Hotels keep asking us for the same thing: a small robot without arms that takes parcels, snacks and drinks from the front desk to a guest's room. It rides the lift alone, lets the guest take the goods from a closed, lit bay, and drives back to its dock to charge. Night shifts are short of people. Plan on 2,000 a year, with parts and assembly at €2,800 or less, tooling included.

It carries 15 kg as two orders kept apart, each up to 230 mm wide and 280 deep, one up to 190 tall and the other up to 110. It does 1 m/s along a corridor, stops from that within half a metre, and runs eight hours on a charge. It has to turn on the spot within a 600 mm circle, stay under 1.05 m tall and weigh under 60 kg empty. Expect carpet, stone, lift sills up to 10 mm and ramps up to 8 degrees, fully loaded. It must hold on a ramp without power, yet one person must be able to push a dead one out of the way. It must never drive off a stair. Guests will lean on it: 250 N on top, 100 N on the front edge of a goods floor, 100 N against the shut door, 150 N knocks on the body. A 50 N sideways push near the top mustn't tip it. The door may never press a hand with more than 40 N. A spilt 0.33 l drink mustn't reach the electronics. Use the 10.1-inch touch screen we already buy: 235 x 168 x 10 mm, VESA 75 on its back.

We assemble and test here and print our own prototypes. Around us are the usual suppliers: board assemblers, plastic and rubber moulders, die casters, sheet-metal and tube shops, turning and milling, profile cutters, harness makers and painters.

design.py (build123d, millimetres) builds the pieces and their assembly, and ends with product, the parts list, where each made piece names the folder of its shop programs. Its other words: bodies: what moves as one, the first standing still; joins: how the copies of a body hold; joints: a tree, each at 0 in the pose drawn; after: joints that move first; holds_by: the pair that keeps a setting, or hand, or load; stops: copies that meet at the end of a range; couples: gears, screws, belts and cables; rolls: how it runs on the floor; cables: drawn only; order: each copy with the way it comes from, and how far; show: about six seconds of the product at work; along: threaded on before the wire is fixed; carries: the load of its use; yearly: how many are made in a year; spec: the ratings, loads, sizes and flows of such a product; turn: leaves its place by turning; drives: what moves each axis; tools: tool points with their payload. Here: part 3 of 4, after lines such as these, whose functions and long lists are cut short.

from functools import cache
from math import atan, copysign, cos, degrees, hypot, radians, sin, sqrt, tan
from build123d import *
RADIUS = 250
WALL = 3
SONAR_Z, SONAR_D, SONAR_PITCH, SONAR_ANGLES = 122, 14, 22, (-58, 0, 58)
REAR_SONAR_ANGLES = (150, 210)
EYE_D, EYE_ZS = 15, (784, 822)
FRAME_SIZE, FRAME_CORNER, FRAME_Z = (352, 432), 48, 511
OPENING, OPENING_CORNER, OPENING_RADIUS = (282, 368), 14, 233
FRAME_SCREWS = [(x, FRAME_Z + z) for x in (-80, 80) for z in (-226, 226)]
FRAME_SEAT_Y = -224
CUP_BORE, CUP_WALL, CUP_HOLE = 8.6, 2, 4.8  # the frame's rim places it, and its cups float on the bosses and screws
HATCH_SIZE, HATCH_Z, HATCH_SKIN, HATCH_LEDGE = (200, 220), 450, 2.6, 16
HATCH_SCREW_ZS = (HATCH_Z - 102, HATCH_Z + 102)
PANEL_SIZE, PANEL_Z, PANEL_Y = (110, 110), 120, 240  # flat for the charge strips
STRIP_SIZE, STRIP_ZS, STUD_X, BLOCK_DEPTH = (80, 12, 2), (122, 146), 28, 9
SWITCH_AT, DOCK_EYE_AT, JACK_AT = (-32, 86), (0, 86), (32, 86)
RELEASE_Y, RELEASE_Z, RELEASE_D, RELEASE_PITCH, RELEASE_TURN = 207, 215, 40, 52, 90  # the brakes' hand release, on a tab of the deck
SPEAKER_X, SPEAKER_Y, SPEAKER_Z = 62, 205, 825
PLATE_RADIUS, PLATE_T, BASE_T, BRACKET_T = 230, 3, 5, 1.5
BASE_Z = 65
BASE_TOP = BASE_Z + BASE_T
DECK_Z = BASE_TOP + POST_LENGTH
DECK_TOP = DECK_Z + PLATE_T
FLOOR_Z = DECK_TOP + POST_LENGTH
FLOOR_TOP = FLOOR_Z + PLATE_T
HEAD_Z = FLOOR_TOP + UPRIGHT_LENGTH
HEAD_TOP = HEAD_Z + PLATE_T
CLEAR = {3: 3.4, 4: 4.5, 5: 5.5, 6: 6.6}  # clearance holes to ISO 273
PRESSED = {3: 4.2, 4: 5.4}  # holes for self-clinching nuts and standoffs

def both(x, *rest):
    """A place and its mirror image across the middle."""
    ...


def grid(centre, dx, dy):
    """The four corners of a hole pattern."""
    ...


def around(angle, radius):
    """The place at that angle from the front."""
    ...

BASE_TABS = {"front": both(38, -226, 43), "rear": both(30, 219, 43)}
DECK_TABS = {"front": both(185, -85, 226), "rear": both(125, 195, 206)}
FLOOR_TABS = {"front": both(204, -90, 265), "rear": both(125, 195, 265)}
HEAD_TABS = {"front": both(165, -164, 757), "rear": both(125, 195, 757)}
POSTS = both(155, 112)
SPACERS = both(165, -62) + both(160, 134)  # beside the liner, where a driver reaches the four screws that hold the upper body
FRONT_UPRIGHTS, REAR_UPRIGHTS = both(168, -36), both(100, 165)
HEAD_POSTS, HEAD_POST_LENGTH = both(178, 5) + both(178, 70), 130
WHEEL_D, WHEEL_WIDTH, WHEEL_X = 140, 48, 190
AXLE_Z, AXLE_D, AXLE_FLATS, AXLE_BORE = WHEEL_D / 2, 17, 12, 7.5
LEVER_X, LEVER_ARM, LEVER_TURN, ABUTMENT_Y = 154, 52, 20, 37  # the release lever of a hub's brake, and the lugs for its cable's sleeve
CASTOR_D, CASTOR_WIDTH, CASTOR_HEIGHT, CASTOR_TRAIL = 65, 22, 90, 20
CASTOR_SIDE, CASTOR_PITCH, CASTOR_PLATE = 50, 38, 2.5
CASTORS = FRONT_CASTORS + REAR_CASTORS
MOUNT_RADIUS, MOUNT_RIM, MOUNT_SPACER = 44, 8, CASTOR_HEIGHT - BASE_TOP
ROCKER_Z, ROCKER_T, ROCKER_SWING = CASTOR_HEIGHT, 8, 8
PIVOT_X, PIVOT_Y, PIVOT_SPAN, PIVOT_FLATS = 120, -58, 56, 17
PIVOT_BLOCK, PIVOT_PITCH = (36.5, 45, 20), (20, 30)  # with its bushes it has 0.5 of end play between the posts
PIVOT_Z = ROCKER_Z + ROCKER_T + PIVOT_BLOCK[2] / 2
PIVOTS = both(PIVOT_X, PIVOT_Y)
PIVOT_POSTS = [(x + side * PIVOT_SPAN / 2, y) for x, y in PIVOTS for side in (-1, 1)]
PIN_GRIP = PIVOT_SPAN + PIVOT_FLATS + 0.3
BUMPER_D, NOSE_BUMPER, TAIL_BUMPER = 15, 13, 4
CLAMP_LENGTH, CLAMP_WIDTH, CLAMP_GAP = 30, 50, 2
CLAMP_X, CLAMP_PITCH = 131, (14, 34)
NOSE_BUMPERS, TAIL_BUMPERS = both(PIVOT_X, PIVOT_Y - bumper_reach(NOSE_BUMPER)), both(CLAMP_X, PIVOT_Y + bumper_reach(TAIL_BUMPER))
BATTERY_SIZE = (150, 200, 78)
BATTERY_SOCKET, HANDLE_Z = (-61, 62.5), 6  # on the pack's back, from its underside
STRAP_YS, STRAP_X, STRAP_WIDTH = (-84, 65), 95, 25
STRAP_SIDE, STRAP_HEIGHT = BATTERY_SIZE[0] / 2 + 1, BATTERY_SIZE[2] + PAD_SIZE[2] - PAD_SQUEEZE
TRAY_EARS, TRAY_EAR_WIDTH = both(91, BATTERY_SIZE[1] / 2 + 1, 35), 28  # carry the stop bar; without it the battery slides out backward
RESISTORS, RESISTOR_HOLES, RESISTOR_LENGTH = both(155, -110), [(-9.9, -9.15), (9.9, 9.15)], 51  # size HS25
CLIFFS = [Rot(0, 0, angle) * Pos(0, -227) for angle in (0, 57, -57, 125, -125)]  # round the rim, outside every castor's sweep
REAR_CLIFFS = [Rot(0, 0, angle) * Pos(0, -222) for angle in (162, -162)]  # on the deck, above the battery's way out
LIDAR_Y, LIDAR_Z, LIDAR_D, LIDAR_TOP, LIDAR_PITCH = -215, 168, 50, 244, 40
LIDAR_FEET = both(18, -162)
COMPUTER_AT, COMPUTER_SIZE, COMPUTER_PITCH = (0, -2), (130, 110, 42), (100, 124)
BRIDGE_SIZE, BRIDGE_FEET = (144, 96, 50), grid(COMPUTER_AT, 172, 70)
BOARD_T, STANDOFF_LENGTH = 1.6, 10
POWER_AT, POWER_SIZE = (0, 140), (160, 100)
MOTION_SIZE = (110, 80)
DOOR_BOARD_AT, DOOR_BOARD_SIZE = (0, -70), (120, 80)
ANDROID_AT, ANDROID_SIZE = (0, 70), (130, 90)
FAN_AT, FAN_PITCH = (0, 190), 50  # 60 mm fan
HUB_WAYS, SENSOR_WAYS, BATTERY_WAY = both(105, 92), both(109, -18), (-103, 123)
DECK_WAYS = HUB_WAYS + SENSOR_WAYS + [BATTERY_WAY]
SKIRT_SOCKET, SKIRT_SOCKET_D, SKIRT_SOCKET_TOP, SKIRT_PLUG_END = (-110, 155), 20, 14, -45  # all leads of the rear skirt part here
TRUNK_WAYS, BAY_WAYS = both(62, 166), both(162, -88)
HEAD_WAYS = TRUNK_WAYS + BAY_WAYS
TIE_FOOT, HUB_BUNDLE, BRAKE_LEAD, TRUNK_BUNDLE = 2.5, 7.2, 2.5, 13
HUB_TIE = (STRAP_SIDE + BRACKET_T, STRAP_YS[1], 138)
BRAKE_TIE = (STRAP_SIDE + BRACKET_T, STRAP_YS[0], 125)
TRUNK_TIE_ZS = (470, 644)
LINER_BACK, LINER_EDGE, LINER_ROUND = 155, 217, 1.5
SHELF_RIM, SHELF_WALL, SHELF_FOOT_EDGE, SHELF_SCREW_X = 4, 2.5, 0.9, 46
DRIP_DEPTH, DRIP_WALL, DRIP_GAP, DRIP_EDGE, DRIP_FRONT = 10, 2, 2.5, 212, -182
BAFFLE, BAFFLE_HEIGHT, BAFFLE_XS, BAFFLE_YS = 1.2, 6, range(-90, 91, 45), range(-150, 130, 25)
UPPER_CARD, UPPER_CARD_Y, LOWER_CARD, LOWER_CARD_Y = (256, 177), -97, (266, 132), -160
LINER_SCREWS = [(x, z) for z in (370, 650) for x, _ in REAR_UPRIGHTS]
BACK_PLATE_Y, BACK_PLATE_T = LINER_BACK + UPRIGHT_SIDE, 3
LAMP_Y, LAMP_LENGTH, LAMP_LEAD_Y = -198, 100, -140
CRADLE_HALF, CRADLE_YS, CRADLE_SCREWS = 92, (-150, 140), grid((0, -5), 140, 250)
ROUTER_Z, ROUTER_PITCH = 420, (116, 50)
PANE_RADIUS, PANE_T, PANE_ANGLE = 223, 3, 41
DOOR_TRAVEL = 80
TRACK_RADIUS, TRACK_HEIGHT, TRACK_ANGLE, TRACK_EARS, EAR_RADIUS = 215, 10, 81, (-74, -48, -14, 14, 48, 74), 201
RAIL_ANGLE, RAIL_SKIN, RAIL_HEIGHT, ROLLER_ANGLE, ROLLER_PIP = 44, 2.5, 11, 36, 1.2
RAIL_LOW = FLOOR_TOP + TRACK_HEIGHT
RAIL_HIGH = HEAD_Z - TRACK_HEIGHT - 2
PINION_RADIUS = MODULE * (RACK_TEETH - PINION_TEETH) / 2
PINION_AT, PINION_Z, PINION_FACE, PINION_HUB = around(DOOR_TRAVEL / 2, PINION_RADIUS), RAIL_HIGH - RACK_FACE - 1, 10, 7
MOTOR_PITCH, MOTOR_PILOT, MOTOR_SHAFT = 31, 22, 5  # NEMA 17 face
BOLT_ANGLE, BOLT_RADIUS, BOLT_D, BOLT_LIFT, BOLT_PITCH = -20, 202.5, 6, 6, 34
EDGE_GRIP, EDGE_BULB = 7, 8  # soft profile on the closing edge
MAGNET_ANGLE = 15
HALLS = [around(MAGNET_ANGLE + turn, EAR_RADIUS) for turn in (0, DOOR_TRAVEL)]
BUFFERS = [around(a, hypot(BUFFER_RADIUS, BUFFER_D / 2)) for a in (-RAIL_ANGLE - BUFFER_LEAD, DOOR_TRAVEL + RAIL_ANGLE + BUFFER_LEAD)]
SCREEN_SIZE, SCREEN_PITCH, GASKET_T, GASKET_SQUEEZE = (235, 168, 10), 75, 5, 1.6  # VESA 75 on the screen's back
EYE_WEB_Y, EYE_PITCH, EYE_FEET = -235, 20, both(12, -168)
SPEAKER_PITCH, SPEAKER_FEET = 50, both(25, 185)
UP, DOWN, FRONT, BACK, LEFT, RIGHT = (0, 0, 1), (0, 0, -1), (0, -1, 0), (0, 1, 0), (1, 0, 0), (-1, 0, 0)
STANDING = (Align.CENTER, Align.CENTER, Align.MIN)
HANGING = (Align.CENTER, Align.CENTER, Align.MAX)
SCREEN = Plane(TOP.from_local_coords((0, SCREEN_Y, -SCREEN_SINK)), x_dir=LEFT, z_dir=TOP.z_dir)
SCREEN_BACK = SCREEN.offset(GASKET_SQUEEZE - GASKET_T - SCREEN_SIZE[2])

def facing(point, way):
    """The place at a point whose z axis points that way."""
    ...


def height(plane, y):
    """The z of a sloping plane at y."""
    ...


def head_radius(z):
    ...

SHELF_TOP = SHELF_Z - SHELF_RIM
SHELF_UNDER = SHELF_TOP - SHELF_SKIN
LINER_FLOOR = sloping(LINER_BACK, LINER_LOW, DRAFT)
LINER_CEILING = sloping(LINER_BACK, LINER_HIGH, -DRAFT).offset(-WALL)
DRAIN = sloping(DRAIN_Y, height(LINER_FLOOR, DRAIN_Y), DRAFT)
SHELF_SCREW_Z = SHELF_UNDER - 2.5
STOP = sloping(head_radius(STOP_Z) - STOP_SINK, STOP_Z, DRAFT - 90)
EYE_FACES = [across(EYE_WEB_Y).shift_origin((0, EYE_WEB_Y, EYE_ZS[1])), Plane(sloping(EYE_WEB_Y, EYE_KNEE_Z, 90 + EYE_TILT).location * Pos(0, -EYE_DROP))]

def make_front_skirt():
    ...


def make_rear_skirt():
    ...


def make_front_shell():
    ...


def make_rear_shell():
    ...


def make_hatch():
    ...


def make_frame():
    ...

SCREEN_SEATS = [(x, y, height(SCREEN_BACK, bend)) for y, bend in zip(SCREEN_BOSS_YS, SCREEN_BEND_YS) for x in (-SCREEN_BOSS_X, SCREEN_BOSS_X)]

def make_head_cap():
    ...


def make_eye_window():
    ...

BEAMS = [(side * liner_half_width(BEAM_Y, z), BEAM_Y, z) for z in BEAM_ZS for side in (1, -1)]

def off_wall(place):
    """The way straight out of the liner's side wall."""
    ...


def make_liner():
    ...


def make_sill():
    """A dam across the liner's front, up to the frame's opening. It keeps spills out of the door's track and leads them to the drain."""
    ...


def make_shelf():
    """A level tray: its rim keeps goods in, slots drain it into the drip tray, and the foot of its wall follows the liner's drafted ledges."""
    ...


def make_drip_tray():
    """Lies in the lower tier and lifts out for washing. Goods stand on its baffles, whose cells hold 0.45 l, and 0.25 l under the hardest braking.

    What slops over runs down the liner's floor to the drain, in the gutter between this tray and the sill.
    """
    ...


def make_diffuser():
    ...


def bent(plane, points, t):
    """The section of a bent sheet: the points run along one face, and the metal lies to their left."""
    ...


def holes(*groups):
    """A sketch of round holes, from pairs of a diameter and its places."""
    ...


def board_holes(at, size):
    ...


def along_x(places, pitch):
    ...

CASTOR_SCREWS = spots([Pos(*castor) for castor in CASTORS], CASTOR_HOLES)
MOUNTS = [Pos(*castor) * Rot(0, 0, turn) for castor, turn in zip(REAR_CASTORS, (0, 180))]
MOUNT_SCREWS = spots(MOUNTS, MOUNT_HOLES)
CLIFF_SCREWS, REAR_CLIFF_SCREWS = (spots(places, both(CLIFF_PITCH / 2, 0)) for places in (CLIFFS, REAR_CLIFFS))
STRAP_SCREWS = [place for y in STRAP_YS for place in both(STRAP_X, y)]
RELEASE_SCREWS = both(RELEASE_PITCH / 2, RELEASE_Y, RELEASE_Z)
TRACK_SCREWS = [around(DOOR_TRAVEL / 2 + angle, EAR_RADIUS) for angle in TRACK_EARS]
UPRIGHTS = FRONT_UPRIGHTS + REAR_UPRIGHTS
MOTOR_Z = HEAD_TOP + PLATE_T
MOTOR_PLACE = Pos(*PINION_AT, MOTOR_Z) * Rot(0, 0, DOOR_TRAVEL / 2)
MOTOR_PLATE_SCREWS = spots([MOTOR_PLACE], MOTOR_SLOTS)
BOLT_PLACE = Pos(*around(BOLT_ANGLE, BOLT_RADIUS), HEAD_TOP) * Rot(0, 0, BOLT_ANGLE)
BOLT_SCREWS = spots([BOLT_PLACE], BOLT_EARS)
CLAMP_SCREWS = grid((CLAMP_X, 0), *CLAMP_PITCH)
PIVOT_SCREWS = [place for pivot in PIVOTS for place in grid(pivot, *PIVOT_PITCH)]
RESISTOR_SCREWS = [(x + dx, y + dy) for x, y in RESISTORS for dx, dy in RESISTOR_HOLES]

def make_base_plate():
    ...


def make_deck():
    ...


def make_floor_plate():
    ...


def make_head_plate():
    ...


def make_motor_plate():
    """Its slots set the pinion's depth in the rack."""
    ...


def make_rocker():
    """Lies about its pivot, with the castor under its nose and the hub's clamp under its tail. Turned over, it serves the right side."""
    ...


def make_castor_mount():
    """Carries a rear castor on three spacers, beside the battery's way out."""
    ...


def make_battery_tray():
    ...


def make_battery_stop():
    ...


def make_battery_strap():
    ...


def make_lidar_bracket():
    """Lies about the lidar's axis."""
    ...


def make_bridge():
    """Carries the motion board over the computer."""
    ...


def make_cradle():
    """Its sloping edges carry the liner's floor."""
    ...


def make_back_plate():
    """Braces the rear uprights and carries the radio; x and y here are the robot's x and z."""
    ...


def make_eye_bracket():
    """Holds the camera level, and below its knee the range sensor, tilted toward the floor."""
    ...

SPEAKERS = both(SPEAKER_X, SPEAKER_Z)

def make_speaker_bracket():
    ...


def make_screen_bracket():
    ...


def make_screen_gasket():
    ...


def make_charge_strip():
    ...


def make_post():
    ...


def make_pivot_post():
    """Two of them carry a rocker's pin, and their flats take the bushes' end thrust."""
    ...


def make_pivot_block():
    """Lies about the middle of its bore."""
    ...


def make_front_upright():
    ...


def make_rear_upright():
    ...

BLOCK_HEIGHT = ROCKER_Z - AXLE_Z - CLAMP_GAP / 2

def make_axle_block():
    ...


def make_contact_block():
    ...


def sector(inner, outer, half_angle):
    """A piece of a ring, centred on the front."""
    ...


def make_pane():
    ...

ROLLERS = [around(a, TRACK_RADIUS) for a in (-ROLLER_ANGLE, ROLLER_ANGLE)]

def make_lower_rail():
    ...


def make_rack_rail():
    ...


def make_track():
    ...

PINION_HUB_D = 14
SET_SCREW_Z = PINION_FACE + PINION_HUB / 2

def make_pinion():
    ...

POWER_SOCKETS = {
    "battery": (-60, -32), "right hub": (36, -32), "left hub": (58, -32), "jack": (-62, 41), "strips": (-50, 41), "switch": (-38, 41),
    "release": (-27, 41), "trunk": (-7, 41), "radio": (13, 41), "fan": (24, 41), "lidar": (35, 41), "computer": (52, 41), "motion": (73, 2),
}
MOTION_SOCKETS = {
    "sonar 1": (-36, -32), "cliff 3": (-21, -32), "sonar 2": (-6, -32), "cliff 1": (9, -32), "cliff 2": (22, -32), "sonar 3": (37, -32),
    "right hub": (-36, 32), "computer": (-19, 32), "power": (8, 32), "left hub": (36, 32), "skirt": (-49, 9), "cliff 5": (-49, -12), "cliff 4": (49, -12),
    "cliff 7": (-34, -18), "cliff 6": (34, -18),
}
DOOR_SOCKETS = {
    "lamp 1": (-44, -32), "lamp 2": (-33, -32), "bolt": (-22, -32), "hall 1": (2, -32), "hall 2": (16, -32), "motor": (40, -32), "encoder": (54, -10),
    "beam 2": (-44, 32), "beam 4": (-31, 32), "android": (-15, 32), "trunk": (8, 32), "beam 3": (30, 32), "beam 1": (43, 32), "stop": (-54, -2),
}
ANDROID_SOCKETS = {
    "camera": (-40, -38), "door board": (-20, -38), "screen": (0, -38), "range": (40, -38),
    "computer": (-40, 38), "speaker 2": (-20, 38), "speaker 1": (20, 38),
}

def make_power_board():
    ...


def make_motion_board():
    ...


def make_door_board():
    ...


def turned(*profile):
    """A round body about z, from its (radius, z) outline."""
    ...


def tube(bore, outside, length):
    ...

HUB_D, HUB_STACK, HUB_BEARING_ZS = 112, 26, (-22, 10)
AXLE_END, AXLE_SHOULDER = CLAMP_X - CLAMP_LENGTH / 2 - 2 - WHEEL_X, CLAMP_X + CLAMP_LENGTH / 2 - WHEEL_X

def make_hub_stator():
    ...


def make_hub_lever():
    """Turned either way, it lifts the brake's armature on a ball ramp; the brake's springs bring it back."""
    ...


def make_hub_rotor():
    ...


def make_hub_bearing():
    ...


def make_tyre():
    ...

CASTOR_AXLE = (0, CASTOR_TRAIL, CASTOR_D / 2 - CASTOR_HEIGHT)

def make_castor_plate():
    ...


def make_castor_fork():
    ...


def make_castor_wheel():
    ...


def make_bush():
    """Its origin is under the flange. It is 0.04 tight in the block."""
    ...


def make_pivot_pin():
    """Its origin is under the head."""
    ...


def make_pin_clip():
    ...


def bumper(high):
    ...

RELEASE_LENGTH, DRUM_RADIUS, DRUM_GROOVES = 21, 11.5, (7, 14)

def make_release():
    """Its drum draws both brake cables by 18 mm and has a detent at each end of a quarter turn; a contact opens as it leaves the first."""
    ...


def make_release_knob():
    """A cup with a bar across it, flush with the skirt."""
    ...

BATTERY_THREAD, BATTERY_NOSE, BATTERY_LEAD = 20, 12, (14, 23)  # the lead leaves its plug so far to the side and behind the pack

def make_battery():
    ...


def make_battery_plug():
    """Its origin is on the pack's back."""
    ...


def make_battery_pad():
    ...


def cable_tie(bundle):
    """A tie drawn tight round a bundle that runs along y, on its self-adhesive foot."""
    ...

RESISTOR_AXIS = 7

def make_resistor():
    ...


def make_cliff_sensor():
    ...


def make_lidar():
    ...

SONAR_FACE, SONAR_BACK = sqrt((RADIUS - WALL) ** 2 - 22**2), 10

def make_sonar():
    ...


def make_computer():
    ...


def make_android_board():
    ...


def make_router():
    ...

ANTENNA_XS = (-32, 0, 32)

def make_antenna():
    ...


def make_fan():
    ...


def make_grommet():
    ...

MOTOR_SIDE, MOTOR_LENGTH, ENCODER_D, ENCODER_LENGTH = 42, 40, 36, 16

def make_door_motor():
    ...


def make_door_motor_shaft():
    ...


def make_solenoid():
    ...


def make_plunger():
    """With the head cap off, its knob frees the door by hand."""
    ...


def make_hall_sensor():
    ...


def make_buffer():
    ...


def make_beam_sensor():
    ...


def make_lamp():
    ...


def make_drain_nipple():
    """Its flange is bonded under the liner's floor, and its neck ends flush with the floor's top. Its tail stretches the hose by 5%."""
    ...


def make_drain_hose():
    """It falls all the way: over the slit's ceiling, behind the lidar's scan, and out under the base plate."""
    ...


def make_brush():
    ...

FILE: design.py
def make_door_edge():
    """Its tail sticks to the pane's inner face, and its bulb lies flush with the outer one, where the brushes run."""
    thick = PANE_T + 1
    with BuildPart() as edge:
        with BuildSketch():
            with Locations(Rot(0, 0, -PANE_ANGLE) * Pos(0, thick / 2 - PANE_RADIUS - PANE_T + 0.1)):
                with Locations((EDGE_GRIP, 0)):
                    Rectangle(EDGE_GRIP + thick / 2, thick / 2, align=(Align.MAX, Align.MIN))
                with Locations((1 - EDGE_BULB / 2, 0)):
                    SlotOverall(EDGE_BULB + 2, thick)
                with Locations((-EDGE_BULB / 2, 0)):
                    SlotOverall(EDGE_BULB - 2, thick - 2, mode=Mode.SUBTRACT)
            add(sector(PANE_RADIUS, PANE_RADIUS + PANE_T, PANE_ANGLE), mode=Mode.SUBTRACT)
        extrude(amount=RAIL_HIGH - RAIL_LOW - 2 * RAIL_HEIGHT - 2, dir=UP)
    return edge.part


def card(size):
    """A picture card that stands on its own foot."""
    with BuildPart() as stand:
        extrude(bent(Plane.YZ, [(0, size[1]), (0, 0), (100, 0)], 2), amount=size[0] / 2, both=True)
    return stand.part


def make_screen():
    with BuildPart() as screen:
        Box(*SCREEN_SIZE, align=STANDING)
        fillet(screen.edges().filter_by(Axis.Z), 4)
        with Locations(*grid((0, 0), SCREEN_PITCH, SCREEN_PITCH)):
            Hole(2, 6)
    return screen.part


EYE_SOCKET = (7, 4, 4)


def eye(lens):
    """The case of the camera or of the range sensor; its lead plugs in behind the bracket."""
    with BuildPart() as case:
        Box(EYE_PITCH + 8, 16, 7, align=STANDING)
        Cylinder(5, lens, align=STANDING)
        Box(*EYE_SOCKET, align=HANGING)
        with Locations(*both(EYE_PITCH / 2, 0)):
            Hole(1.5, 6)
    return case.part


def make_speaker():
    with BuildPart() as speaker:
        with BuildSketch():
            SlotOverall(SPEAKER_PITCH + 8, 10)
            add(holes((CLEAR[3], both(SPEAKER_PITCH / 2, 0))), mode=Mode.SUBTRACT)
        extrude(amount=2)
        add(turned((0, -20), (13, -20), (13, -10), (18, 0), (21, 0), (21, 4), (17, 4), (6, 2.2), (0, 3.5)))
    return speaker.part


def make_stop_button():
    return turned((0, -36), (10, -36), (10, -14), (11, -14), (11, 0), (14.5, 0), (14.5, 5), (10, 6), (10, 12), (20, 13), (20, 17), (17, 20), (9, 22), (0, 22.5))


def make_main_switch():
    with BuildPart() as rocker:
        Box(21, 15, 2, align=STANDING)
        Box(19, 12.7, 11, align=HANGING)
        Box(7.8, 4.8, 17.1, align=HANGING)
        with BuildSketch(Plane.XZ):
            Polygon((-8.3, 2), (8.3, 2), (8.3, 5.1), (-8.3, 3.1), align=None)
        extrude(amount=5, both=True)
    return rocker.part


def make_jack():
    return turned((0, -13), (3.25, -13), (3.25, -8), (4, -8), (4, 0), (5, 0), (5, 2), (2.85, 2), (2.85, -7), (0, -7))


BARREL_LENGTH = 18


def make_dock_receiver():
    return turned((0, -BARREL_LENGTH), (4.5, -BARREL_LENGTH), (4.5, -12), (6, -12), (6, 0), (7.5, 0), (7.5, 1.5), (5, 2), (3, 3.2), (0, 3.6))


def make_skirt_socket():
    r = SKIRT_SOCKET_D / 2
    return turned((0, -12), (r, -12), (r, -2), (r + 2.5, -2), (r + 2.5, 0), (r, 0), (r, 10), (7.5, 10), (7.5, SKIRT_SOCKET_TOP), (0, SKIRT_SOCKET_TOP))


def make_skirt_plug():
    r = SKIRT_SOCKET_D / 2
    return turned((0, SKIRT_PLUG_END), (r - 1, SKIRT_PLUG_END), (r, -16), (r + 2, -16), (r + 2, -4), (r, -4), (r, -12), (0, -12))


TERMINAL_T, TERMINAL_REACH = 0.8, 14


def make_ring_terminal():
    with BuildPart() as terminal:
        with BuildSketch():
            Circle(3)
            Rectangle(7, 3, align=(Align.MAX, Align.CENTER))
            Circle(1.6, mode=Mode.SUBTRACT)
        extrude(amount=TERMINAL_T)
        with BuildSketch(Plane.YZ.offset(-TERMINAL_REACH)):
            with Locations((0, 2)):
                Circle(2.2)
        extrude(amount=9)
    return terminal.part


def make_head_post():
    with BuildPart() as post:
        with BuildSketch():
            RegularPolygon(3.5, 6, major_radius=False)
        extrude(amount=HEAD_POST_LENGTH)
        Cylinder(2, HEAD_POST_LENGTH + 7, align=STANDING)
        Hole(2, 10)
    return post.part


# ---------------------------------------------------------------- Standard fasteners
# Screws in the running gear, the frame and the door drive have a locking patch.


def screw(d, length, head, key):
    """A screw from its head's outline; key is the width of its hexagon socket, or 0 for a cross recess."""
    top = head[-1][1]
    with BuildPart() as part:
        add(turned((0, -length), (0.38 * d, -length), (d / 2, 0.12 * d - length), *head, (0, top)))
        with BuildSketch(Plane.XY.offset(top)):
            if key:
                RegularPolygon(key / 2, 6, major_radius=False)
            else:
                Rectangle(0.8 * d, 0.2 * d)
                Rectangle(0.2 * d, 0.8 * d)
        extrude(amount=-0.4 * d, mode=Mode.SUBTRACT)
    return part.part


@cache
def cap_screw(d, length):
    r = {3: 2.75, 4: 3.5, 5: 4.25}[d]
    return screw(d, length, [(d / 2, 0), (r, 0), (r, 0.9 * d), (0.9 * r, d)], {3: 2.5, 4: 3, 5: 4}[d])


@cache
def button_screw(d, length):
    r = {3: 2.85, 4: 3.8, 5: 4.75, 6: 5.25}[d]
    return screw(d, length, [(d / 2, 0), (r, 0), (r, 0.08 * d), (0.9 * r, 0.22 * d), (0.44 * r, 0.55 * d)], {3: 2, 4: 2.5, 5: 3, 6: 4}[d])


def frame_screw():
    """Flanged button screw ISO 7380-2 M6 x 20."""
    return screw(6, 20, [(3, 0), (6.8, 0), (6.8, 1.2), (5, 1.2), (2.6, 3.3)], 4)


@cache
def pan_screw(d, length):
    r = 0.94 * d
    return screw(d, length, [(d / 2, 0), (r, 0), (r, 0.45 * d), (0.65 * r, 0.8 * d)], 0)


def countersunk_screw(d, length):
    return screw(d, length, [(d / 2, -0.62 * d), (1.12 * d, 0)], 2)


def set_screw(d, length):
    return screw(d, length, [(d / 2, 0)], 1.5)


@cache
def nut(d, flats, high):
    with BuildPart() as part:
        with BuildSketch():
            RegularPolygon(flats / 2, 6, major_radius=False)
            Circle(d / 2, mode=Mode.SUBTRACT)
        extrude(amount=high)
    return part.part


@cache
def clinch_nut(d):
    shank, (body, high) = PRESSED[d] / 2, {3: (3.15, 1.5), 4: (3.95, 2)}[d]
    return turned((d / 2, -0.9), (shank, -0.9), (shank, 0), (body, 0), (body, high), (d / 2, high))


def insert(d, length):
    return turned((d / 2, 0), (d / 2 + 0.5, 0), (d / 2 + 0.5, -length), (d / 2, -length))


def stud(d, length):
    return turned((0, 0), (d / 2, 0), (d / 2, length - 0.36), (d / 2 - 0.36, length), (0, length))


# ---------------------------------------------------------------- Places


def ahead(x, y, z):
    """A place that faces the front."""
    return Pos(x, y, z) * Rot(90, 0, 0)


def behind(x, y, z):
    """A place that faces the back."""
    return Pos(x, y, z) * Rot(0, 0, 180) * Rot(90, 0, 0)


def above(places, z):
    return [Pos(x, y, z) for x, y in places]


def below(places, z):
    return [Pos(x, y, z) * Rot(180, 0, 0) for x, y in places]


def on_straps(x, y, z):
    """The places on both sides of a battery strap."""
    return [Pos(side * x, y, z) * Rot(0, 90 * side, 0) for side in (1, -1)]


def on_slope(plane, y):
    return Plane((0, y, height(plane, y)), x_dir=LEFT, z_dir=plane.z_dir).location


SIDES = [Rot(0, 0, 0), Rot(0, 0, 180)]  # left, right
HUBS = [side * Pos(WHEEL_X, 0, AXLE_Z) * Rot(0, 90, 0) for side in SIDES]
ROCKERS = [Pos(*PIVOTS[0], ROCKER_Z), Pos(*PIVOTS[1], ROCKER_Z + ROCKER_T) * Rot(0, 180, 0)]
PIVOT_AXES = [Pos(*pivot, PIVOT_Z) * side * Rot(0, 90, 0) for pivot, side in zip(PIVOTS, SIDES)]  # z points outward
PIN_HEAD = -(PIVOT_SPAN + PIVOT_FLATS) / 2
CAP_Z = AXLE_Z - CLAMP_GAP / 2 - BLOCK_HEIGHT
JAWS = [Pos(CLAMP_X, 0, ROCKER_Z) * Rot(180, 0, 0), Pos(CLAMP_X, 0, CAP_Z)]
BATTERY_Z = BASE_TOP + BRACKET_T
BATTERY_PLUG = behind(BATTERY_SOCKET[0], BATTERY_SIZE[1] / 2, BATTERY_Z + BATTERY_SOCKET[1])
RELEASE_PLACE = behind(0, RELEASE_Y, RELEASE_Z)
BATTERY_STOP_SCREWS = [(x, y, BASE_TOP + z) for x, y, z in TRAY_EARS]

POWER_Z = DECK_Z + STANDOFF_LENGTH
BRIDGE_Z = DECK_TOP + BRIDGE_SIZE[2]
MOTION_Z = BRIDGE_Z + STANDOFF_LENGTH
HEAD_BOARD_Z = HEAD_Z + STANDOFF_LENGTH
HEAD_BOARD_HOLES = board_holes(DOOR_BOARD_AT, DOOR_BOARD_SIZE) + board_holes(ANDROID_AT, ANDROID_SIZE)
RAILS = [Pos(0, 0, RAIL_LOW), Pos(0, 0, RAIL_HIGH) * Rot(0, 180, 0)]
ROLLER_WIDTH = 4
ROLLER_PLACES = [place * Pos(x, y, -ROLLER_PIP) * Rot(180, 0, 0) for place in RAILS for x, y in ROLLERS]
PINION_PLACE = MOTOR_PLACE * Pos(0, 0, PINION_Z - MOTOR_Z)
LAMPS = [Pos(0, LAMP_Y, SHELF_UNDER), on_slope(LINER_CEILING, LAMP_Y)]
SONARS = [Rot(0, 0, angle) * ahead(0, -SONAR_FACE, SONAR_Z) for angle in SONAR_ANGLES + REAR_SONAR_ANGLES]
ROUTER_PLACE = behind(0, BACK_PLATE_Y + BACK_PLATE_T, ROUTER_Z)
BEAM_PLACES = [facing(place, off_wall(place)) for place in BEAMS]
COVER_NUTS = DECK_TABS["rear"] + FLOOR_TABS["rear"] + HEAD_TABS["rear"]
STUDS = [(x, z) for z in STRIP_ZS for x in (-STUD_X, STUD_X)]
TERMINAL_Y = PANEL_Y - WALL - 2.4
BRUSH_X = OPENING[0] / 2 + 3
BRUSH_Y = -sqrt((OPENING_RADIUS - WALL) ** 2 - (OPENING[0] / 2 + 0.1) ** 2) + 0.11

if __name__ == "__main__":
    stator, rotor, tyre, hub_bearing = make_hub_stator(), make_hub_rotor(), make_tyre(), make_hub_bearing()
    castor_plate, castor_fork, castor_wheel = make_castor_plate(), make_castor_fork(), make_castor_wheel()
    rocker, block, pivot_block, bush, mount = make_rocker(), make_axle_block(), make_pivot_block(), make_bush(), make_castor_mount()
    pivot_post, post, grommet = make_pivot_post(), make_post(), make_grommet()
    strap, resistor, cliff, sonar, track = make_battery_strap(), make_resistor(), make_cliff_sensor(), make_sonar(), make_track()
    front_upright, rear_upright, standoff = make_front_upright(), make_rear_upright(), tube(3, PRESSED[3], STANDOFF_LENGTH)
    lamp, diffuser, beam, strip = make_lamp(), make_diffuser(), make_beam_sensor(), make_charge_strip()
    short, m3, m4, m6, tapping = button_screw(3, 5), button_screw(3, 6), button_screw(4, 8), frame_screw(), pan_screw(3.5, 9.5)
    assembly = Compound(children=[
        Pos(0, 0, BASE_Z) * make_base_plate(),  # Base plate-1
        *[place * castor_plate for place in above(CASTORS, CASTOR_HEIGHT)],  # Castor plate
        *[place * castor_fork for place in above(CASTORS, CASTOR_HEIGHT)],  # Castor fork
        *[place * Pos(CASTOR_AXLE) * castor_wheel for place in above(CASTORS, CASTOR_HEIGHT)],  # Castor wheel
        *[place * button_screw(5, 8) for place in below(CASTOR_SCREWS, CASTOR_HEIGHT - CASTOR_PLATE)],  # Castor screw
        *[place * tube(5.3, 12, MOUNT_SPACER) for place in above(MOUNT_SCREWS, BASE_TOP)],  # Mount spacer
        *[Pos(0, 0, CASTOR_HEIGHT) * place * mount for place in MOUNTS],  # Castor mount
        *[place * button_screw(5, 30) for place in below(MOUNT_SCREWS, BASE_Z)],  # Mount screw
        *[place * Rot(0, 0, 90) * pivot_post for place in above(PIVOT_POSTS, BASE_TOP)],  # Pivot post
        *[place * post for place in above(POSTS, BASE_TOP) + above(SPACERS, DECK_TOP)],  # Post
        *[place * m6 for place in below(PIVOT_POSTS + POSTS, BASE_Z)],  # Base screw
        *[place * bumper(NOSE_BUMPER) for place in above(NOSE_BUMPERS, BASE_TOP)],  # Nose bumper
        *[place * bumper(TAIL_BUMPER) for place in above(TAIL_BUMPERS, BASE_TOP)],  # Tail bumper
        *[place * rocker for place in ROCKERS],  # Rocker
        *[place * pivot_block for place in above(PIVOTS, PIVOT_Z)],  # Pivot block
        *[axis * Rot(turn, 0, 0) * Pos(0, 0, PIVOT_BLOCK[0] / 2) * bush for axis in PIVOT_AXES for turn in (0, 180)],  # Pivot bush
        *[place * cap_screw(5, 30) for place in above(PIVOT_SCREWS, PIVOT_Z + PIVOT_BLOCK[2] / 2)],  # Pivot block screw
        *[axis * Pos(0, 0, PIN_HEAD) * make_pivot_pin() for axis in PIVOT_AXES],  # Pivot pin
        *[axis * Pos(0, 0, PIN_HEAD + PIN_GRIP) * make_pin_clip() for axis in PIVOT_AXES],  # Pin clip
        *[side * jaw * block for side in SIDES for jaw in JAWS],  # Axle block
        *[side * place * cap_screw(5, 50) for side in SIDES for place in below(CLAMP_SCREWS, CAP_Z)],  # Clamp screw
        *[hub * stator for hub in HUBS],  # Hub stator
        *[hub * Pos(0, 0, z) * hub_bearing for hub in HUBS for z in HUB_BEARING_ZS],  # Hub bearing
        *[hub * rotor for hub in HUBS],  # Hub rotor
        *[hub * tyre for hub in HUBS],  # Tyre
        *[hub * make_hub_lever() for hub in HUBS],  # Hub brake lever
        Pos(0, 0, BASE_TOP) * make_battery_tray(),  # Battery tray-1
        Pos(0, 0, BATTERY_Z) * make_battery(),  # Battery-1
        BATTERY_PLUG * make_battery_plug(),  # Battery plug-1
        *[Pos(0, y, BATTERY_Z) * strap for y in STRAP_YS],  # Battery strap
        *[Pos(0, y, BATTERY_Z + STRAP_HEIGHT) * make_battery_pad() for y in STRAP_YS],  # Battery pad
        *[place * cable_tie(HUB_BUNDLE) for place in on_straps(*HUB_TIE)],  # Hub cable tie
        *[place * cable_tie(BRAKE_LEAD) for place in on_straps(*BRAKE_TIE)],  # Resistor lead tie
        *[ahead(x, y - BRACKET_T, z) * clinch_nut(4) for x, y, z in BATTERY_STOP_SCREWS],  # Tray nut
        behind(0, *BATTERY_STOP_SCREWS[0][1:]) * make_battery_stop(),  # Battery stop-1
        *[behind(x, y + PLATE_T, z) * m4 for x, y, z in BATTERY_STOP_SCREWS],  # Battery stop screw
        *[place * button_screw(5, 8) for place in above(STRAP_SCREWS, BATTERY_Z + BRACKET_T)],  # Strap screw
        *[place * resistor for place in above(RESISTORS, BASE_TOP)],  # Braking resistor
        *[place * m3 for place in above(RESISTOR_SCREWS, BASE_TOP + 2)],  # Resistor screw
        *[Pos(0, 0, z) * place * cliff for places, z in ((CLIFFS, BASE_TOP), (REAR_CLIFFS, DECK_TOP)) for place in places],  # Cliff sensor
        *[place * m3 for place in above(CLIFF_SCREWS, BASE_TOP + 2) + above(REAR_CLIFF_SCREWS, DECK_TOP + 2)],  # Cliff screw
        Pos(0, LIDAR_Y, BASE_TOP) * make_lidar_bracket(),  # Lidar bracket-1
        Pos(0, LIDAR_Y, LIDAR_Z) * make_lidar(),  # Lidar-1
        *[place * button_screw(3, 8) for place in below(grid((0, LIDAR_Y), LIDAR_PITCH, LIDAR_PITCH), LIDAR_Z - PLATE_T)],  # Lidar screw
        *[place * button_screw(5, 8) for place in above(LIDAR_FEET, BASE_TOP + PLATE_T)],  # Lidar bracket screw
        Pos(0, 0, DECK_Z) * make_deck(),  # Deck-1
        *[place * m6 for place in above(PIVOT_POSTS + POSTS, DECK_TOP) + below(SPACERS, DECK_Z)],  # Deck screw
        RELEASE_PLACE * make_release(),  # Brake release-1
        RELEASE_PLACE * make_release_knob(),  # Brake release knob-1
        *[behind(x, y + 2, z) * button_screw(4, 6) for x, y, z in RELEASE_SCREWS],  # Brake release screw
        Pos(*SKIRT_SOCKET, DECK_Z) * make_skirt_socket(),  # Skirt socket-1
        Pos(*SKIRT_SOCKET, DECK_TOP) * nut(SKIRT_SOCKET_D, 24, 3),  # Skirt socket nut-1
        Pos(*SKIRT_SOCKET, DECK_Z) * make_skirt_plug(),  # Skirt plug-1
        *[ahead(x, y - PLATE_T, z) * clinch_nut(4) for x, y, z in COVER_NUTS],  # Cover nut
        *[place * grommet for place in above(DECK_WAYS, DECK_Z) + above(TRUNK_WAYS, FLOOR_Z) + above(HEAD_WAYS, HEAD_Z)],  # Grommet
        *[place * standoff for place in above(board_holes(POWER_AT, POWER_SIZE), DECK_Z)],  # Standoff
        *[place * standoff for place in above(board_holes(COMPUTER_AT, MOTION_SIZE), BRIDGE_Z) + above(HEAD_BOARD_HOLES, HEAD_Z)],  # Standoff
        *[place * m3 for place in above(board_holes(POWER_AT, POWER_SIZE), POWER_Z + BOARD_T)],  # Board screw
        *[place * m3 for place in above(board_holes(COMPUTER_AT, MOTION_SIZE), MOTION_Z + BOARD_T)],  # Board screw
        *[place * m3 for place in above(HEAD_BOARD_HOLES, HEAD_BOARD_Z + BOARD_T)],  # Board screw
        Pos(*POWER_AT, POWER_Z) * make_power_board(),  # Power board-1
        Pos(*COMPUTER_AT, DECK_TOP) * make_computer(),  # Computer-1
        *[place * short for place in above(grid(COMPUTER_AT, *COMPUTER_PITCH), DECK_TOP + 2)],  # Computer screw
        Pos(*COMPUTER_AT, DECK_TOP) * make_bridge(),  # Bridge-1
        *[place * short for place in above(BRIDGE_FEET, DECK_TOP + BRACKET_T)],  # Bridge screw
        Pos(*COMPUTER_AT, MOTION_Z) * make_motion_board(),  # Motion board-1
        Pos(0, 0, FLOOR_Z) * make_floor_plate(),  # Floor plate-1
        *[place * m6 for place in above(SPACERS, FLOOR_TOP) + below(UPRIGHTS, FLOOR_Z)],  # Floor screw
        *[place * front_upright for place in above(FRONT_UPRIGHTS, FLOOR_TOP)],  # Front upright
        *[place * rear_upright for place in above(REAR_UPRIGHTS, FLOOR_TOP)],  # Rear upright
        Pos(0, 0, FLOOR_TOP) * Rot(0, 0, DOOR_TRAVEL / 2) * track,  # Track-1
        Pos(0, 0, HEAD_Z) * Rot(0, 0, DOOR_TRAVEL / 2) * Rot(0, 180, 0) * track,  # Track-2
        *[place * m3 for place in above(TRACK_SCREWS, FLOOR_TOP + 3) + below(TRACK_SCREWS, HEAD_Z - 3)],  # Track screw
        *[place * make_buffer() for place in above(BUFFERS, FLOOR_TOP)],  # Door buffer
        *[place * m4 for place in below(BUFFERS, FLOOR_Z)],  # Buffer screw
        Pos(*FAN_AT, FLOOR_TOP) * make_fan(),  # Fan-1
        *[place * button_screw(3, 18) for place in above(grid(FAN_AT, FAN_PITCH, FAN_PITCH), FLOOR_TOP + 15)],  # Fan screw
        Pos(0, 0, FLOOR_TOP) * make_cradle(),  # Cradle-1
        *[place * short for place in above(CRADLE_SCREWS, FLOOR_TOP + BRACKET_T)],  # Cradle screw
        make_liner(),  # Liner-1
        make_sill(),  # Sill-1
        DRAIN.location * make_drain_nipple(),  # Drain nipple-1
        make_drain_hose(),  # Drain hose-1
        make_shelf(),  # Shelf-1
        *[behind(x, LINER_BACK, z) * pan_screw(2.9, 13) for x, z in both(SHELF_SCREW_X, SHELF_SCREW_Z)],  # Shelf screw
        *[place * lamp for place in LAMPS],  # LED strip
        *[place * diffuser for place in LAMPS],  # Diffuser
        *[place * beam for place in BEAM_PLACES],  # Beam sensor
        *[place * nut(8, 13, 4) for place in BEAM_PLACES],  # Beam sensor nut
        on_slope(LINER_FLOOR.offset(WALL), 0) * make_drip_tray(),  # Drip tray-1
        Pos(0, UPPER_CARD_Y, SHELF_TOP) * card(UPPER_CARD),  # Upper picture card-1
        on_slope(LINER_FLOOR.offset(WALL + DRIP_WALL + BAFFLE_HEIGHT), LOWER_CARD_Y) * card(LOWER_CARD),  # Lower picture card-1
        ahead(0, BACK_PLATE_Y + BACK_PLATE_T, 0) * make_back_plate(),  # Back plate-1
        *[behind(x, BACK_PLATE_Y + BACK_PLATE_T, z) * clinch_nut(4) for x, z in LINER_SCREWS],  # Liner nut
        *[ahead(TRUNK_WAYS[1][0], BACK_PLATE_Y, z) * cable_tie(TRUNK_BUNDLE) for z in TRUNK_TIE_ZS],  # Trunk tie
        *[ahead(x, LINER_BACK - WALL, z) * button_screw(4, 30) for x, z in LINER_SCREWS],  # Liner screw
        ROUTER_PLACE * make_router(),  # Radio-1
        *[ROUTER_PLACE * facing((x, 35, 14), BACK) * make_antenna() for x in ANTENNA_XS],  # Antenna
        *[ROUTER_PLACE * place * short for place in above(grid((0, 0), *ROUTER_PITCH), 1.5)],  # Radio screw
        RAILS[0] * make_lower_rail(),  # Lower rail-1
        Pos(0, 0, RAIL_LOW + RAIL_SKIN) * make_pane(),  # Door pane-1
        Pos(0, 0, RAIL_LOW + RAIL_HEIGHT + 1) * make_door_edge(),  # Door edge-1
        RAILS[1] * make_rack_rail(),  # Rack rail-1
        *[place * tube(3, 5.2, ROLLER_WIDTH) for place in ROLLER_PLACES],  # Roller inner ring
        *[place * tube(5.3, 10, ROLLER_WIDTH) for place in ROLLER_PLACES],  # Roller outer ring
        *[place * Pos(0, 0, ROLLER_WIDTH) * button_screw(3, 12) for place in ROLLER_PLACES],  # Roller screw
        *[place * Pos(x, y, RAIL_SKIN) * nut(3, 5.5, 4) for place in RAILS for x, y in ROLLERS],  # Roller nut
        Pos(*around(MAGNET_ANGLE, EAR_RADIUS + 1), RAIL_HIGH - 1) * turned((0, 0), (3, 0), (3, 3), (0, 3)),  # Magnet-1
        Pos(0, 0, HEAD_Z) * make_head_plate(),  # Head plate-1
        *[place * m6 for place in above(UPRIGHTS, HEAD_TOP)],  # Head plate screw
        MOTOR_PLACE * Pos(0, 0, -PLATE_T) * make_motor_plate(),  # Motor plate-1
        *[place * m3 for place in above(MOTOR_PLATE_SCREWS, MOTOR_Z)],  # Motor plate screw
        MOTOR_PLACE * make_door_motor(),  # Door motor-1
        MOTOR_PLACE * make_door_motor_shaft(),  # Door motor shaft-1
        *[MOTOR_PLACE * place * m3 for place in below(grid((0, 0), MOTOR_PITCH, MOTOR_PITCH), -PLATE_T)],  # Motor screw
        PINION_PLACE * make_pinion(),  # Pinion-1
        PINION_PLACE * facing((-PINION_HUB_D / 2, 0, SET_SCREW_Z), RIGHT) * set_screw(3, 5),  # Set screw-1
        BOLT_PLACE * make_solenoid(),  # Solenoid-1
        BOLT_PLACE * make_plunger(),  # Lock bolt-1
        *[place * m3 for place in above(BOLT_SCREWS, HEAD_TOP + 3)],  # Solenoid screw
        *[place * make_hall_sensor() for place in above(HALLS, HEAD_TOP)],  # End sensor
        *[place * nut(8, 13, 4) for place in above(HALLS, HEAD_TOP)],  # Sensor nut
        Pos(*DOOR_BOARD_AT, HEAD_BOARD_Z) * make_door_board(),  # Door board-1
        Pos(*ANDROID_AT, HEAD_BOARD_Z) * make_android_board(),  # Android board-1
        Pos(0, 0, HEAD_TOP) * make_eye_bracket(),  # Camera bracket-1
        EYE_FACES[0].location * eye(8.5),  # Camera-1
        EYE_FACES[1].location * eye(15),  # Range sensor-1
        *[face.location * place * m3 for face in EYE_FACES for place in below(both(EYE_PITCH / 2, 0), -BRACKET_T)],  # Camera screw
        Pos(0, 0, HEAD_TOP) * make_speaker_bracket(),  # Speaker bracket-1
        *[behind(x, SPEAKER_Y, z) * make_speaker() for x, z in SPEAKERS],  # Speaker
        *[ahead(x, SPEAKER_Y - BRACKET_T, z) * clinch_nut(3) for x, z in along_x(SPEAKERS, SPEAKER_PITCH)],  # Speaker nut
        *[behind(x, SPEAKER_Y + 2, z) * m3 for x, z in along_x(SPEAKERS, SPEAKER_PITCH)],  # Speaker screw
        *[place * short for place in above(EYE_FEET + SPEAKER_FEET, HEAD_TOP + BRACKET_T)],  # Bracket screw
        make_head_cap(),  # Head cap-1
        *[ahead(0, -sqrt((head_radius(z + 9) - WALL) ** 2 - 9**2), z) * make_eye_window() for z in EYE_ZS],  # Sensor window
        STOP.location * make_stop_button(),  # Stop button-1
        STOP.offset(-WALL).reverse().location * tube(22, 28, 5),  # Stop button nut-1
        SCREEN.offset(-GASKET_T).location * make_screen_gasket(),  # Screen gasket-1
        SCREEN_BACK.location * make_screen(),  # Touch screen-1
        make_screen_bracket(),  # Screen bracket-1
        *[SCREEN_BACK.location * place * button_screw(4, 6) for place in below(grid((0, 0), SCREEN_PITCH, SCREEN_PITCH), -BRACKET_T)],  # Screen screw
        *[facing((x, y, z - BRACKET_T), DOWN) * tapping for x, y, z in SCREEN_SEATS],  # Screen bracket screw
        *[place * insert(4, 8) for place in below(HEAD_POSTS, HEAD_TOP + HEAD_POST_LENGTH)],  # Head insert
        *[place * make_head_post() for place in above(HEAD_POSTS, HEAD_TOP)],  # Head standoff
        *[place * button_screw(4, 10) for place in below(HEAD_POSTS, HEAD_Z)],  # Head screw
        make_front_skirt(),  # Front skirt-1
        *[place * sonar for place in SONARS],  # Ultrasonic pair
        make_front_shell(),  # Front shell-1
        make_frame(),  # Bay frame-1
        *[behind(x, FRAME_SEAT_Y + CUP_WALL, z) * tapping for x, z in FRAME_SCREWS],  # Frame screw
        *[behind(x, BRUSH_Y, FRAME_Z) * make_brush() for x in (-BRUSH_X, BRUSH_X)],  # Brush seal
        *[behind(x, y + BASE_T, z) * pan_screw(3.5, 13) for x, y, z in BASE_TABS["front"]],  # Front screw
        *[behind(x, y + PLATE_T, z) * pan_screw(3.5, 13) for x, y, z in DECK_TABS["front"] + HEAD_TABS["front"]],  # Front screw
        *[behind(*place) * insert(4, 8) for place in FLOOR_TABS["front"]],  # Shell insert
        *[behind(x, y + PLATE_T, z) * button_screw(4, 10) for x, y, z in FLOOR_TABS["front"]],  # Shell screw
        make_rear_skirt(),  # Rear skirt-1
        behind(0, PANEL_Y, sum(STRIP_ZS) / 2) * make_contact_block(),  # Contact block-1
        *[behind(0, PANEL_Y + BLOCK_DEPTH, z) * strip for z in STRIP_ZS],  # Charge strip
        *[ahead(x, PANEL_Y + BLOCK_DEPTH + STRIP_SIZE[2], z) * stud(3, 20) for x, z in STUDS],  # Strip stud
        *[ahead(x, PANEL_Y - WALL, z) * nut(3, 5.5, 2.4) for x, z in STUDS],  # Strip nut
        *[ahead(-STUD_X, TERMINAL_Y, z) * make_ring_terminal() for z in STRIP_ZS],  # Ring terminal
        *[ahead(-STUD_X, TERMINAL_Y - TERMINAL_T, z) * nut(3, 5.5, 2.4) for z in STRIP_ZS],  # Strip nut
        behind(SWITCH_AT[0], PANEL_Y, SWITCH_AT[1]) * make_main_switch(),  # Main switch-1
        behind(JACK_AT[0], PANEL_Y, JACK_AT[1]) * make_jack(),  # Charge socket-1
        ahead(JACK_AT[0], PANEL_Y - WALL, JACK_AT[1]) * nut(8, 13, 4),  # Socket nut-1
        behind(DOCK_EYE_AT[0], PANEL_Y, DOCK_EYE_AT[1]) * make_dock_receiver(),  # Dock receiver-1
        ahead(DOCK_EYE_AT[0], PANEL_Y - WALL, DOCK_EYE_AT[1]) * nut(12, 18, 6),  # Panel nut-1
        make_rear_shell(),  # Rear shell-1
        *[behind(x, y + WALL, z) * m4 for x, y, z in BASE_TABS["rear"] + COVER_NUTS],  # Rear screw
        *[behind(0, RADIUS - HATCH_SKIN - 0.05, z) * insert(3, 5) for z in HATCH_SCREW_ZS],  # Hatch insert
        make_hatch(),  # Service hatch-1
        *[behind(0, RADIUS, z) * countersunk_screw(3, 8) for z in HATCH_SCREW_ZS],  # Hatch screw
    ])


# ---------------------------------------------------------------- Harness

BEND = 4.5  # a cable's bend radius, in diameters
PLUG_DEPTH = 6  # where a cable ends in its socket, above the board


def cable(d, colour, *points, starts_on="frame"):
    """A cable along straight runs with round corners; its first bend may ride on a moving body."""
    spots = [Vector(point) for point in points]
    runs = [b - a for a, b in zip(spots, spots[1:])]
    wanted = [0, *[BEND * d * tan(radians(u.get_angle(v) / 2)) for u, v in zip(runs, runs[1:])], 0]
    room = [min(1, (run.length - 1) / max(a + b, 1)) for run, a, b in zip(runs, wanted, wanted[1:])]
    cuts = [0, *[cut * min(a, b) for cut, a, b in zip(wanted[1:], room, room[1:])], 0]
    marks = [(spot + run.normalized() * along, run.normalized()) for spot, run, a, b in zip(spots, runs, cuts, cuts[1:]) for along in (a, run.length - b)]
    return {"d": d, "finish": f"{colour} rubber", "through": [[starts_on if k < 3 else "frame", tuple(at), tuple(way)] for k, (at, way) in enumerate(marks)]}


def beside(place, dx=0.0, dy=0.0):
    return place[0] + dx, place[1] + dy


def through(place, z0, z1):
    """A straight run up or down."""
    return (*place, z0), (*place, z1)


def plug(sockets, at, z):
    """Gives the last run of a cable: from a level down into the named socket of a board."""
    return lambda name, level, dx=0.0: through(beside(at, sockets[name][0] + dx, sockets[name][1]), level, z + BOARD_T + PLUG_DEPTH)


power = plug(POWER_SOCKETS, POWER_AT, DECK_Z + STANDOFF_LENGTH)
motion = plug(MOTION_SOCKETS, COMPUTER_AT, DECK_TOP + BRIDGE_SIZE[2] + STANDOFF_LENGTH)
door = plug(DOOR_SOCKETS, DOOR_BOARD_AT, HEAD_Z + STANDOFF_LENGTH)
android = plug(ANDROID_SOCKETS, ANDROID_AT, HEAD_Z + STANDOFF_LENGTH + 2)


def port(x, level):
    """The first run of a cable from the computer's back."""
    back, z = COMPUTER_AT[1] + COMPUTER_SIZE[1] / 2, DECK_TOP + 18
    return (x, back, z), (x, back + 18, z), (x, back + 18, level)

def hub_cables(name, side, way, resistor, level):
    """The power cable, the bus and brake cable and the resistor's lead leave the hollow axle and rise in a bow to their ties."""
    end, body = side * (WHEEL_X + AXLE_END), f"{name} rocker"
    tied, lead = side * (HUB_TIE[0] + TIE_FOOT + HUB_BUNDLE / 2), side * (BRAKE_TIE[0] + TIE_FOOT + BRAKE_LEAD / 2)
    low, high, tag = HUB_TIE[2] - 1.25, HUB_TIE[2] + 2.25, beside(resistor, 0, 2 - RESISTOR_LENGTH / 2)
    return [
        cable(4.5, "orange", (end, 1.4, AXLE_Z), (side * 94, 1.4, AXLE_Z), (side * 94, 1.4, low), (tied, 45, low), (tied, 97, low),
              *through(beside(way, 0, 5), 160, level), *power(f"{name} hub", level), starts_on=body),
        cable(2.5, "grey", (end, -2, AXLE_Z + 1.4), (side * 100, -2, AXLE_Z + 1.4), (side * 100, -2, high + 4), (tied, 45, high), (tied, 80, high),
              *through(beside(way, side * 2, -5), 162, 268), *motion(f"{name} hub", 268), starts_on=body),
        cable(BRAKE_LEAD, "white", (end, -2, AXLE_Z - 1.4), (side * 88, -4, AXLE_Z - 1.4), (side * 88, -4, BRAKE_TIE[2]),
              *[(lead, y, BRAKE_TIE[2]) for y in (-40, -112)], *through(tag, BRAKE_TIE[2], BASE_TOP + RESISTOR_AXIS + 0.75), starts_on=body),
    ]


def release_cables(name, side, groove):
    """A Bowden cable: its sleeve runs from the hub's rear lug, in a bow for the rocker's swing, to the hand release, and its wire from lever to drum."""
    x, z, drum_at = side * LEVER_X, AXLE_Z + LEVER_ARM, (DRUM_RADIUS, RELEASE_Y + groove)
    sleeve = cable(5, "black", (x, ABUTMENT_Y, z), (x, 62, z), (side * 136, 92, 150), (side * 136, 180, 162), (side * 55, 186, 162),
                   *through(drum_at, 162, RELEASE_Z - RELEASE_D / 2), starts_on=f"{name} rocker")
    wire = [[f"{name} brake lever", (x, 5, z), BACK], *sleeve["through"], ["release knob", (*drum_at, RELEASE_Z), UP]]
    return [sleeve, {"d": 1.5, "finish": "steel", "through": wire}]


def sensor_cable(name, way, low, high, *first):
    return cable(2.5, "grey", *first, (way[0], -95, low), *through(way, low, high), *motion(name, high))


def sonar_lead(angle):
    return [(*around(angle, radius), SONAR_Z) for radius in (SONAR_FACE - SONAR_BACK, 215)]


def cliff_lead(place, level, plate=BASE_TOP):
    return through(tuple(place.position)[:2], plate + 12, level)


def skirt_lead(k, d, colour, *first):
    """From the rear skirt to its plug, in a loop that lets the skirt stand 150 back while the plug is undone."""
    lane, pin = SKIRT_SOCKET[0] - 23 - 3.5 * (k % 4), beside(SKIRT_SOCKET, 3.5 * (1.5 - k % 4), 3.5 * (k // 4 - 0.5))
    low = CASTOR_HEIGHT + BASE_T + 6 + 4 * (k // 4)
    return cable(d, colour, *first, (lane, 172, low), (lane, 82, low), (pin[0] - 6, 82, low + 13), *through(pin, low + 13, DECK_Z + SKIRT_PLUG_END))


def from_panel(at, depth, level):
    x, z = at
    return (x, PANEL_Y - depth, z), (x, 203, z), (x - 15, 182, level), (-75, 182, level)


def from_socket(dx, dy, level):
    return through(beside(SKIRT_SOCKET, dx, dy), DECK_Z + SKIRT_SOCKET_TOP, level)


def beam_cable(k, place, way, level):
    x, y, z = place
    side = 1 if x > 0 else -1
    return cable(2, "grey", (x + side * 8, y, z), (x + side * 18, y, z), (x + side * 18, y, z + 20), *through(way, z + 70, level), *door(f"beam {k}", level))


def lamp_cable(k, z, lead_hole, way, level):
    x, y, low = lead_hole
    end = -LAMP_LENGTH / 2
    return cable(2, "white", (end, LAMP_Y, z), (end - 7, LAMP_Y + 4, z - 5), (end - 9, LAMP_Y + 14, z - 13), (x + 13, y - 30, z - 13), (x + 13, y, low), (x - 9, y, low),
                 (way[0], way[1] - 20, low + 10), *through(way, low + 25, level), *door(f"lamp {k}", level))


LEFT_SENSORS, RIGHT_SENSORS = ([beside(way, side * dx, dy) for dx, dy in ((-4.5, 0), (0, -4.5), (4.5, 0), (0, 4.5))] for way, side in zip(SENSOR_WAYS, (1, -1)))
LIDAR_BACK, LIDAR_PORT_Z = LIDAR_Y + LIDAR_D / 2, LIDAR_Z + 14
RADIO_PORT_Y, RADIO_PORT_Z = BACK_PLATE_Y + BACK_PLATE_T + 12, ROUTER_Z - 35
STOP_PORT = STOP.from_local_coords((0, 0, -36))
EYE_PORTS = [[face.from_local_coords((0, 0, -EYE_SOCKET[2] - out)) for out in (0, 30)] for face in EYE_FACES]
SCREEN_PORT = SCREEN_BACK.from_local_coords((0, 30))

CABLES = [
    # Battery, from its plug
    cable(7, "red", (BATTERY_PLUG * Pos(BATTERY_LEAD[0], 0, BATTERY_LEAD[1])).position, *through(BATTERY_WAY, BATTERY_PLUG.position.Z, 240), *power("battery", 240)),
    # Rear skirt to its plug, and the plug's socket to the boards
    skirt_lead(0, 2.5, "grey", *sonar_lead(REAR_SONAR_ANGLES[0]), (60, 176, 114), (-85, 176, 114)),
    skirt_lead(1, 2.5, "grey", *from_panel(DOCK_EYE_AT, BARREL_LENGTH, 106)),
    skirt_lead(2, 3.5, "black", *from_panel(JACK_AT, 13, 110)),
    skirt_lead(3, 3.5, "black", *from_panel(SWITCH_AT, 17.1, 102)),
    *[skirt_lead(k, 2.2, colour, *[(-STUD_X - out, TERMINAL_Y - 2, z) for out in (TERMINAL_REACH, 26)], (-50, 188, z - 4), (-85, 178, z / 2 + 56))
      for k, colour, z in ((4, "black", STRIP_ZS[1]), (5, "red", STRIP_ZS[0]))],
    skirt_lead(6, 2.5, "grey", *sonar_lead(REAR_SONAR_ANGLES[1])),
    *[cable(d, colour, *from_socket(dx, dy, level), *power(name, level)) for name, d, colour, dx, dy, level in (
        ("jack", 3.5, "black", 2, 4, 224), ("strips", 3.5, "red", 4, 0, 230), ("switch", 3.5, "black", 0, 0, 236))],
    cable(4, "grey", *from_socket(-1, -4, 276), (-110, 60, 276), *motion("skirt", 276)),
    # Drive
    *hub_cables("left", 1, HUB_WAYS[0], RESISTORS[0], 226), *hub_cables("right", -1, HUB_WAYS[1], RESISTORS[1], 252),
    *release_cables("left", 1, DRUM_GROOVES[1]), *release_cables("right", -1, DRUM_GROOVES[0]),
    cable(2.5, "white", *through((0, RELEASE_Y + RELEASE_LENGTH / 2), RELEASE_Z + RELEASE_D / 2, 256), *power("release", 256)),
    cable(5, "grey", *power("motion", 276)[::-1], *motion("power", 276)),
    # Computer and base sensors
    cable(4, "red", *port(30, 262), *power("computer", 262)),
    cable(3, "grey", *port(-18, 266), *motion("computer", 266)),
    cable(3, "red", (6, LIDAR_BACK, LIDAR_PORT_Z), (6, -160, LIDAR_PORT_Z), (102, -140, 150), (LEFT_SENSORS[3][0], -95, 140), *through(LEFT_SENSORS[3], 140, 240),
          (85, 70, 240), *power("lidar", 240)),
    cable(3.5, "blue", (-6, LIDAR_BACK, LIDAR_PORT_Z), (-6, -160, LIDAR_PORT_Z), (-102, -140, 150), (RIGHT_SENSORS[3][0], -95, 140), *through(RIGHT_SENSORS[3], 140, 215),
          (-85, 10, 215), (-85, 80, 215), (-56, 80, DECK_TOP + 18), port(-56, 0)[0]),
    sensor_cable("sonar 1", RIGHT_SENSORS[0], 148, 264, *sonar_lead(SONAR_ANGLES[0])),
    sensor_cable("sonar 2", RIGHT_SENSORS[2], 162, 280, *sonar_lead(SONAR_ANGLES[1]), (-45, -205, SONAR_Z)),
    sensor_cable("sonar 3", LEFT_SENSORS[0], 148, 264, *sonar_lead(SONAR_ANGLES[2])),
    sensor_cable("cliff 1", LEFT_SENSORS[2], 162, 280, *cliff_lead(CLIFFS[0], 100), (40, -210, 104), (52, -195, 135)),
    sensor_cable("cliff 2", LEFT_SENSORS[1], 155, 272, *cliff_lead(CLIFFS[1], 140), (125, -118, 150)),
    sensor_cable("cliff 3", RIGHT_SENSORS[1], 155, 272, *cliff_lead(CLIFFS[2], 140), (-125, -118, 150)),
    *[cable(2.5, "grey", *cliff_lead(CLIFFS[k - 1], 150), (side * 172, 88, 164), *through(beside(way, side * 6), 164, 274), *motion(f"cliff {k}", 274))
      for k, side, way in zip((4, 5), (1, -1), HUB_WAYS)],
    *[cable(2.5, "grey", *cliff_lead(place, 262, DECK_TOP), (side * 86, 170, 281), (side * 86, 20, 281), *motion(f"cliff {k}", 281))
      for k, side, place in zip((6, 7), (1, -1), REAR_CLIFFS)],
    # Fan and radio
    cable(2.2, "black", (FAN_PITCH / 2 + 5, 172, FLOOR_TOP + 12), *through(beside(TRUNK_WAYS[0], -4, 3), FLOOR_TOP + 12, 256), *power("fan", 256)),
    cable(3, "red", *through((30, RADIO_PORT_Y), RADIO_PORT_Z, 350), *through(beside(TRUNK_WAYS[0], 3, 3.5), 318, 248), *power("radio", 248)),
    cable(4, "blue", *port(46, 268), *through(beside(TRUNK_WAYS[0], 1, -3.5), 268, 325), *through((42, RADIO_PORT_Y), 350, RADIO_PORT_Z)),
    # Trunk to the head
    cable(7, "black", *power("trunk", 250)[::-1], *through(beside(TRUNK_WAYS[1], 3, 0), 250, 795), *door("trunk", 795)),
    cable(4, "blue", *port(-42, 266), *through(beside(TRUNK_WAYS[1], -4.5, 0), 266, 775), *android("computer", 775)),
    # Door
    cable(3.5, "black", *[(*around(DOOR_TRAVEL / 2, PINION_RADIUS - out), MOTOR_Z + 34) for out in (MOTOR_SIDE / 2, 45)], *door("motor", MOTOR_Z + 34)),
    cable(3, "grey", *[(*around(DOOR_TRAVEL / 2, PINION_RADIUS - out), MOTOR_Z + 48) for out in (ENCODER_D / 2, 45)], *door("encoder", MOTOR_Z + 48)),
    cable(2.5, "red", *[(*around(BOLT_ANGLE, BOLT_RADIUS - out), HEAD_TOP + 29) for out in (10, 30)], *door("bolt", HEAD_TOP + 29)),
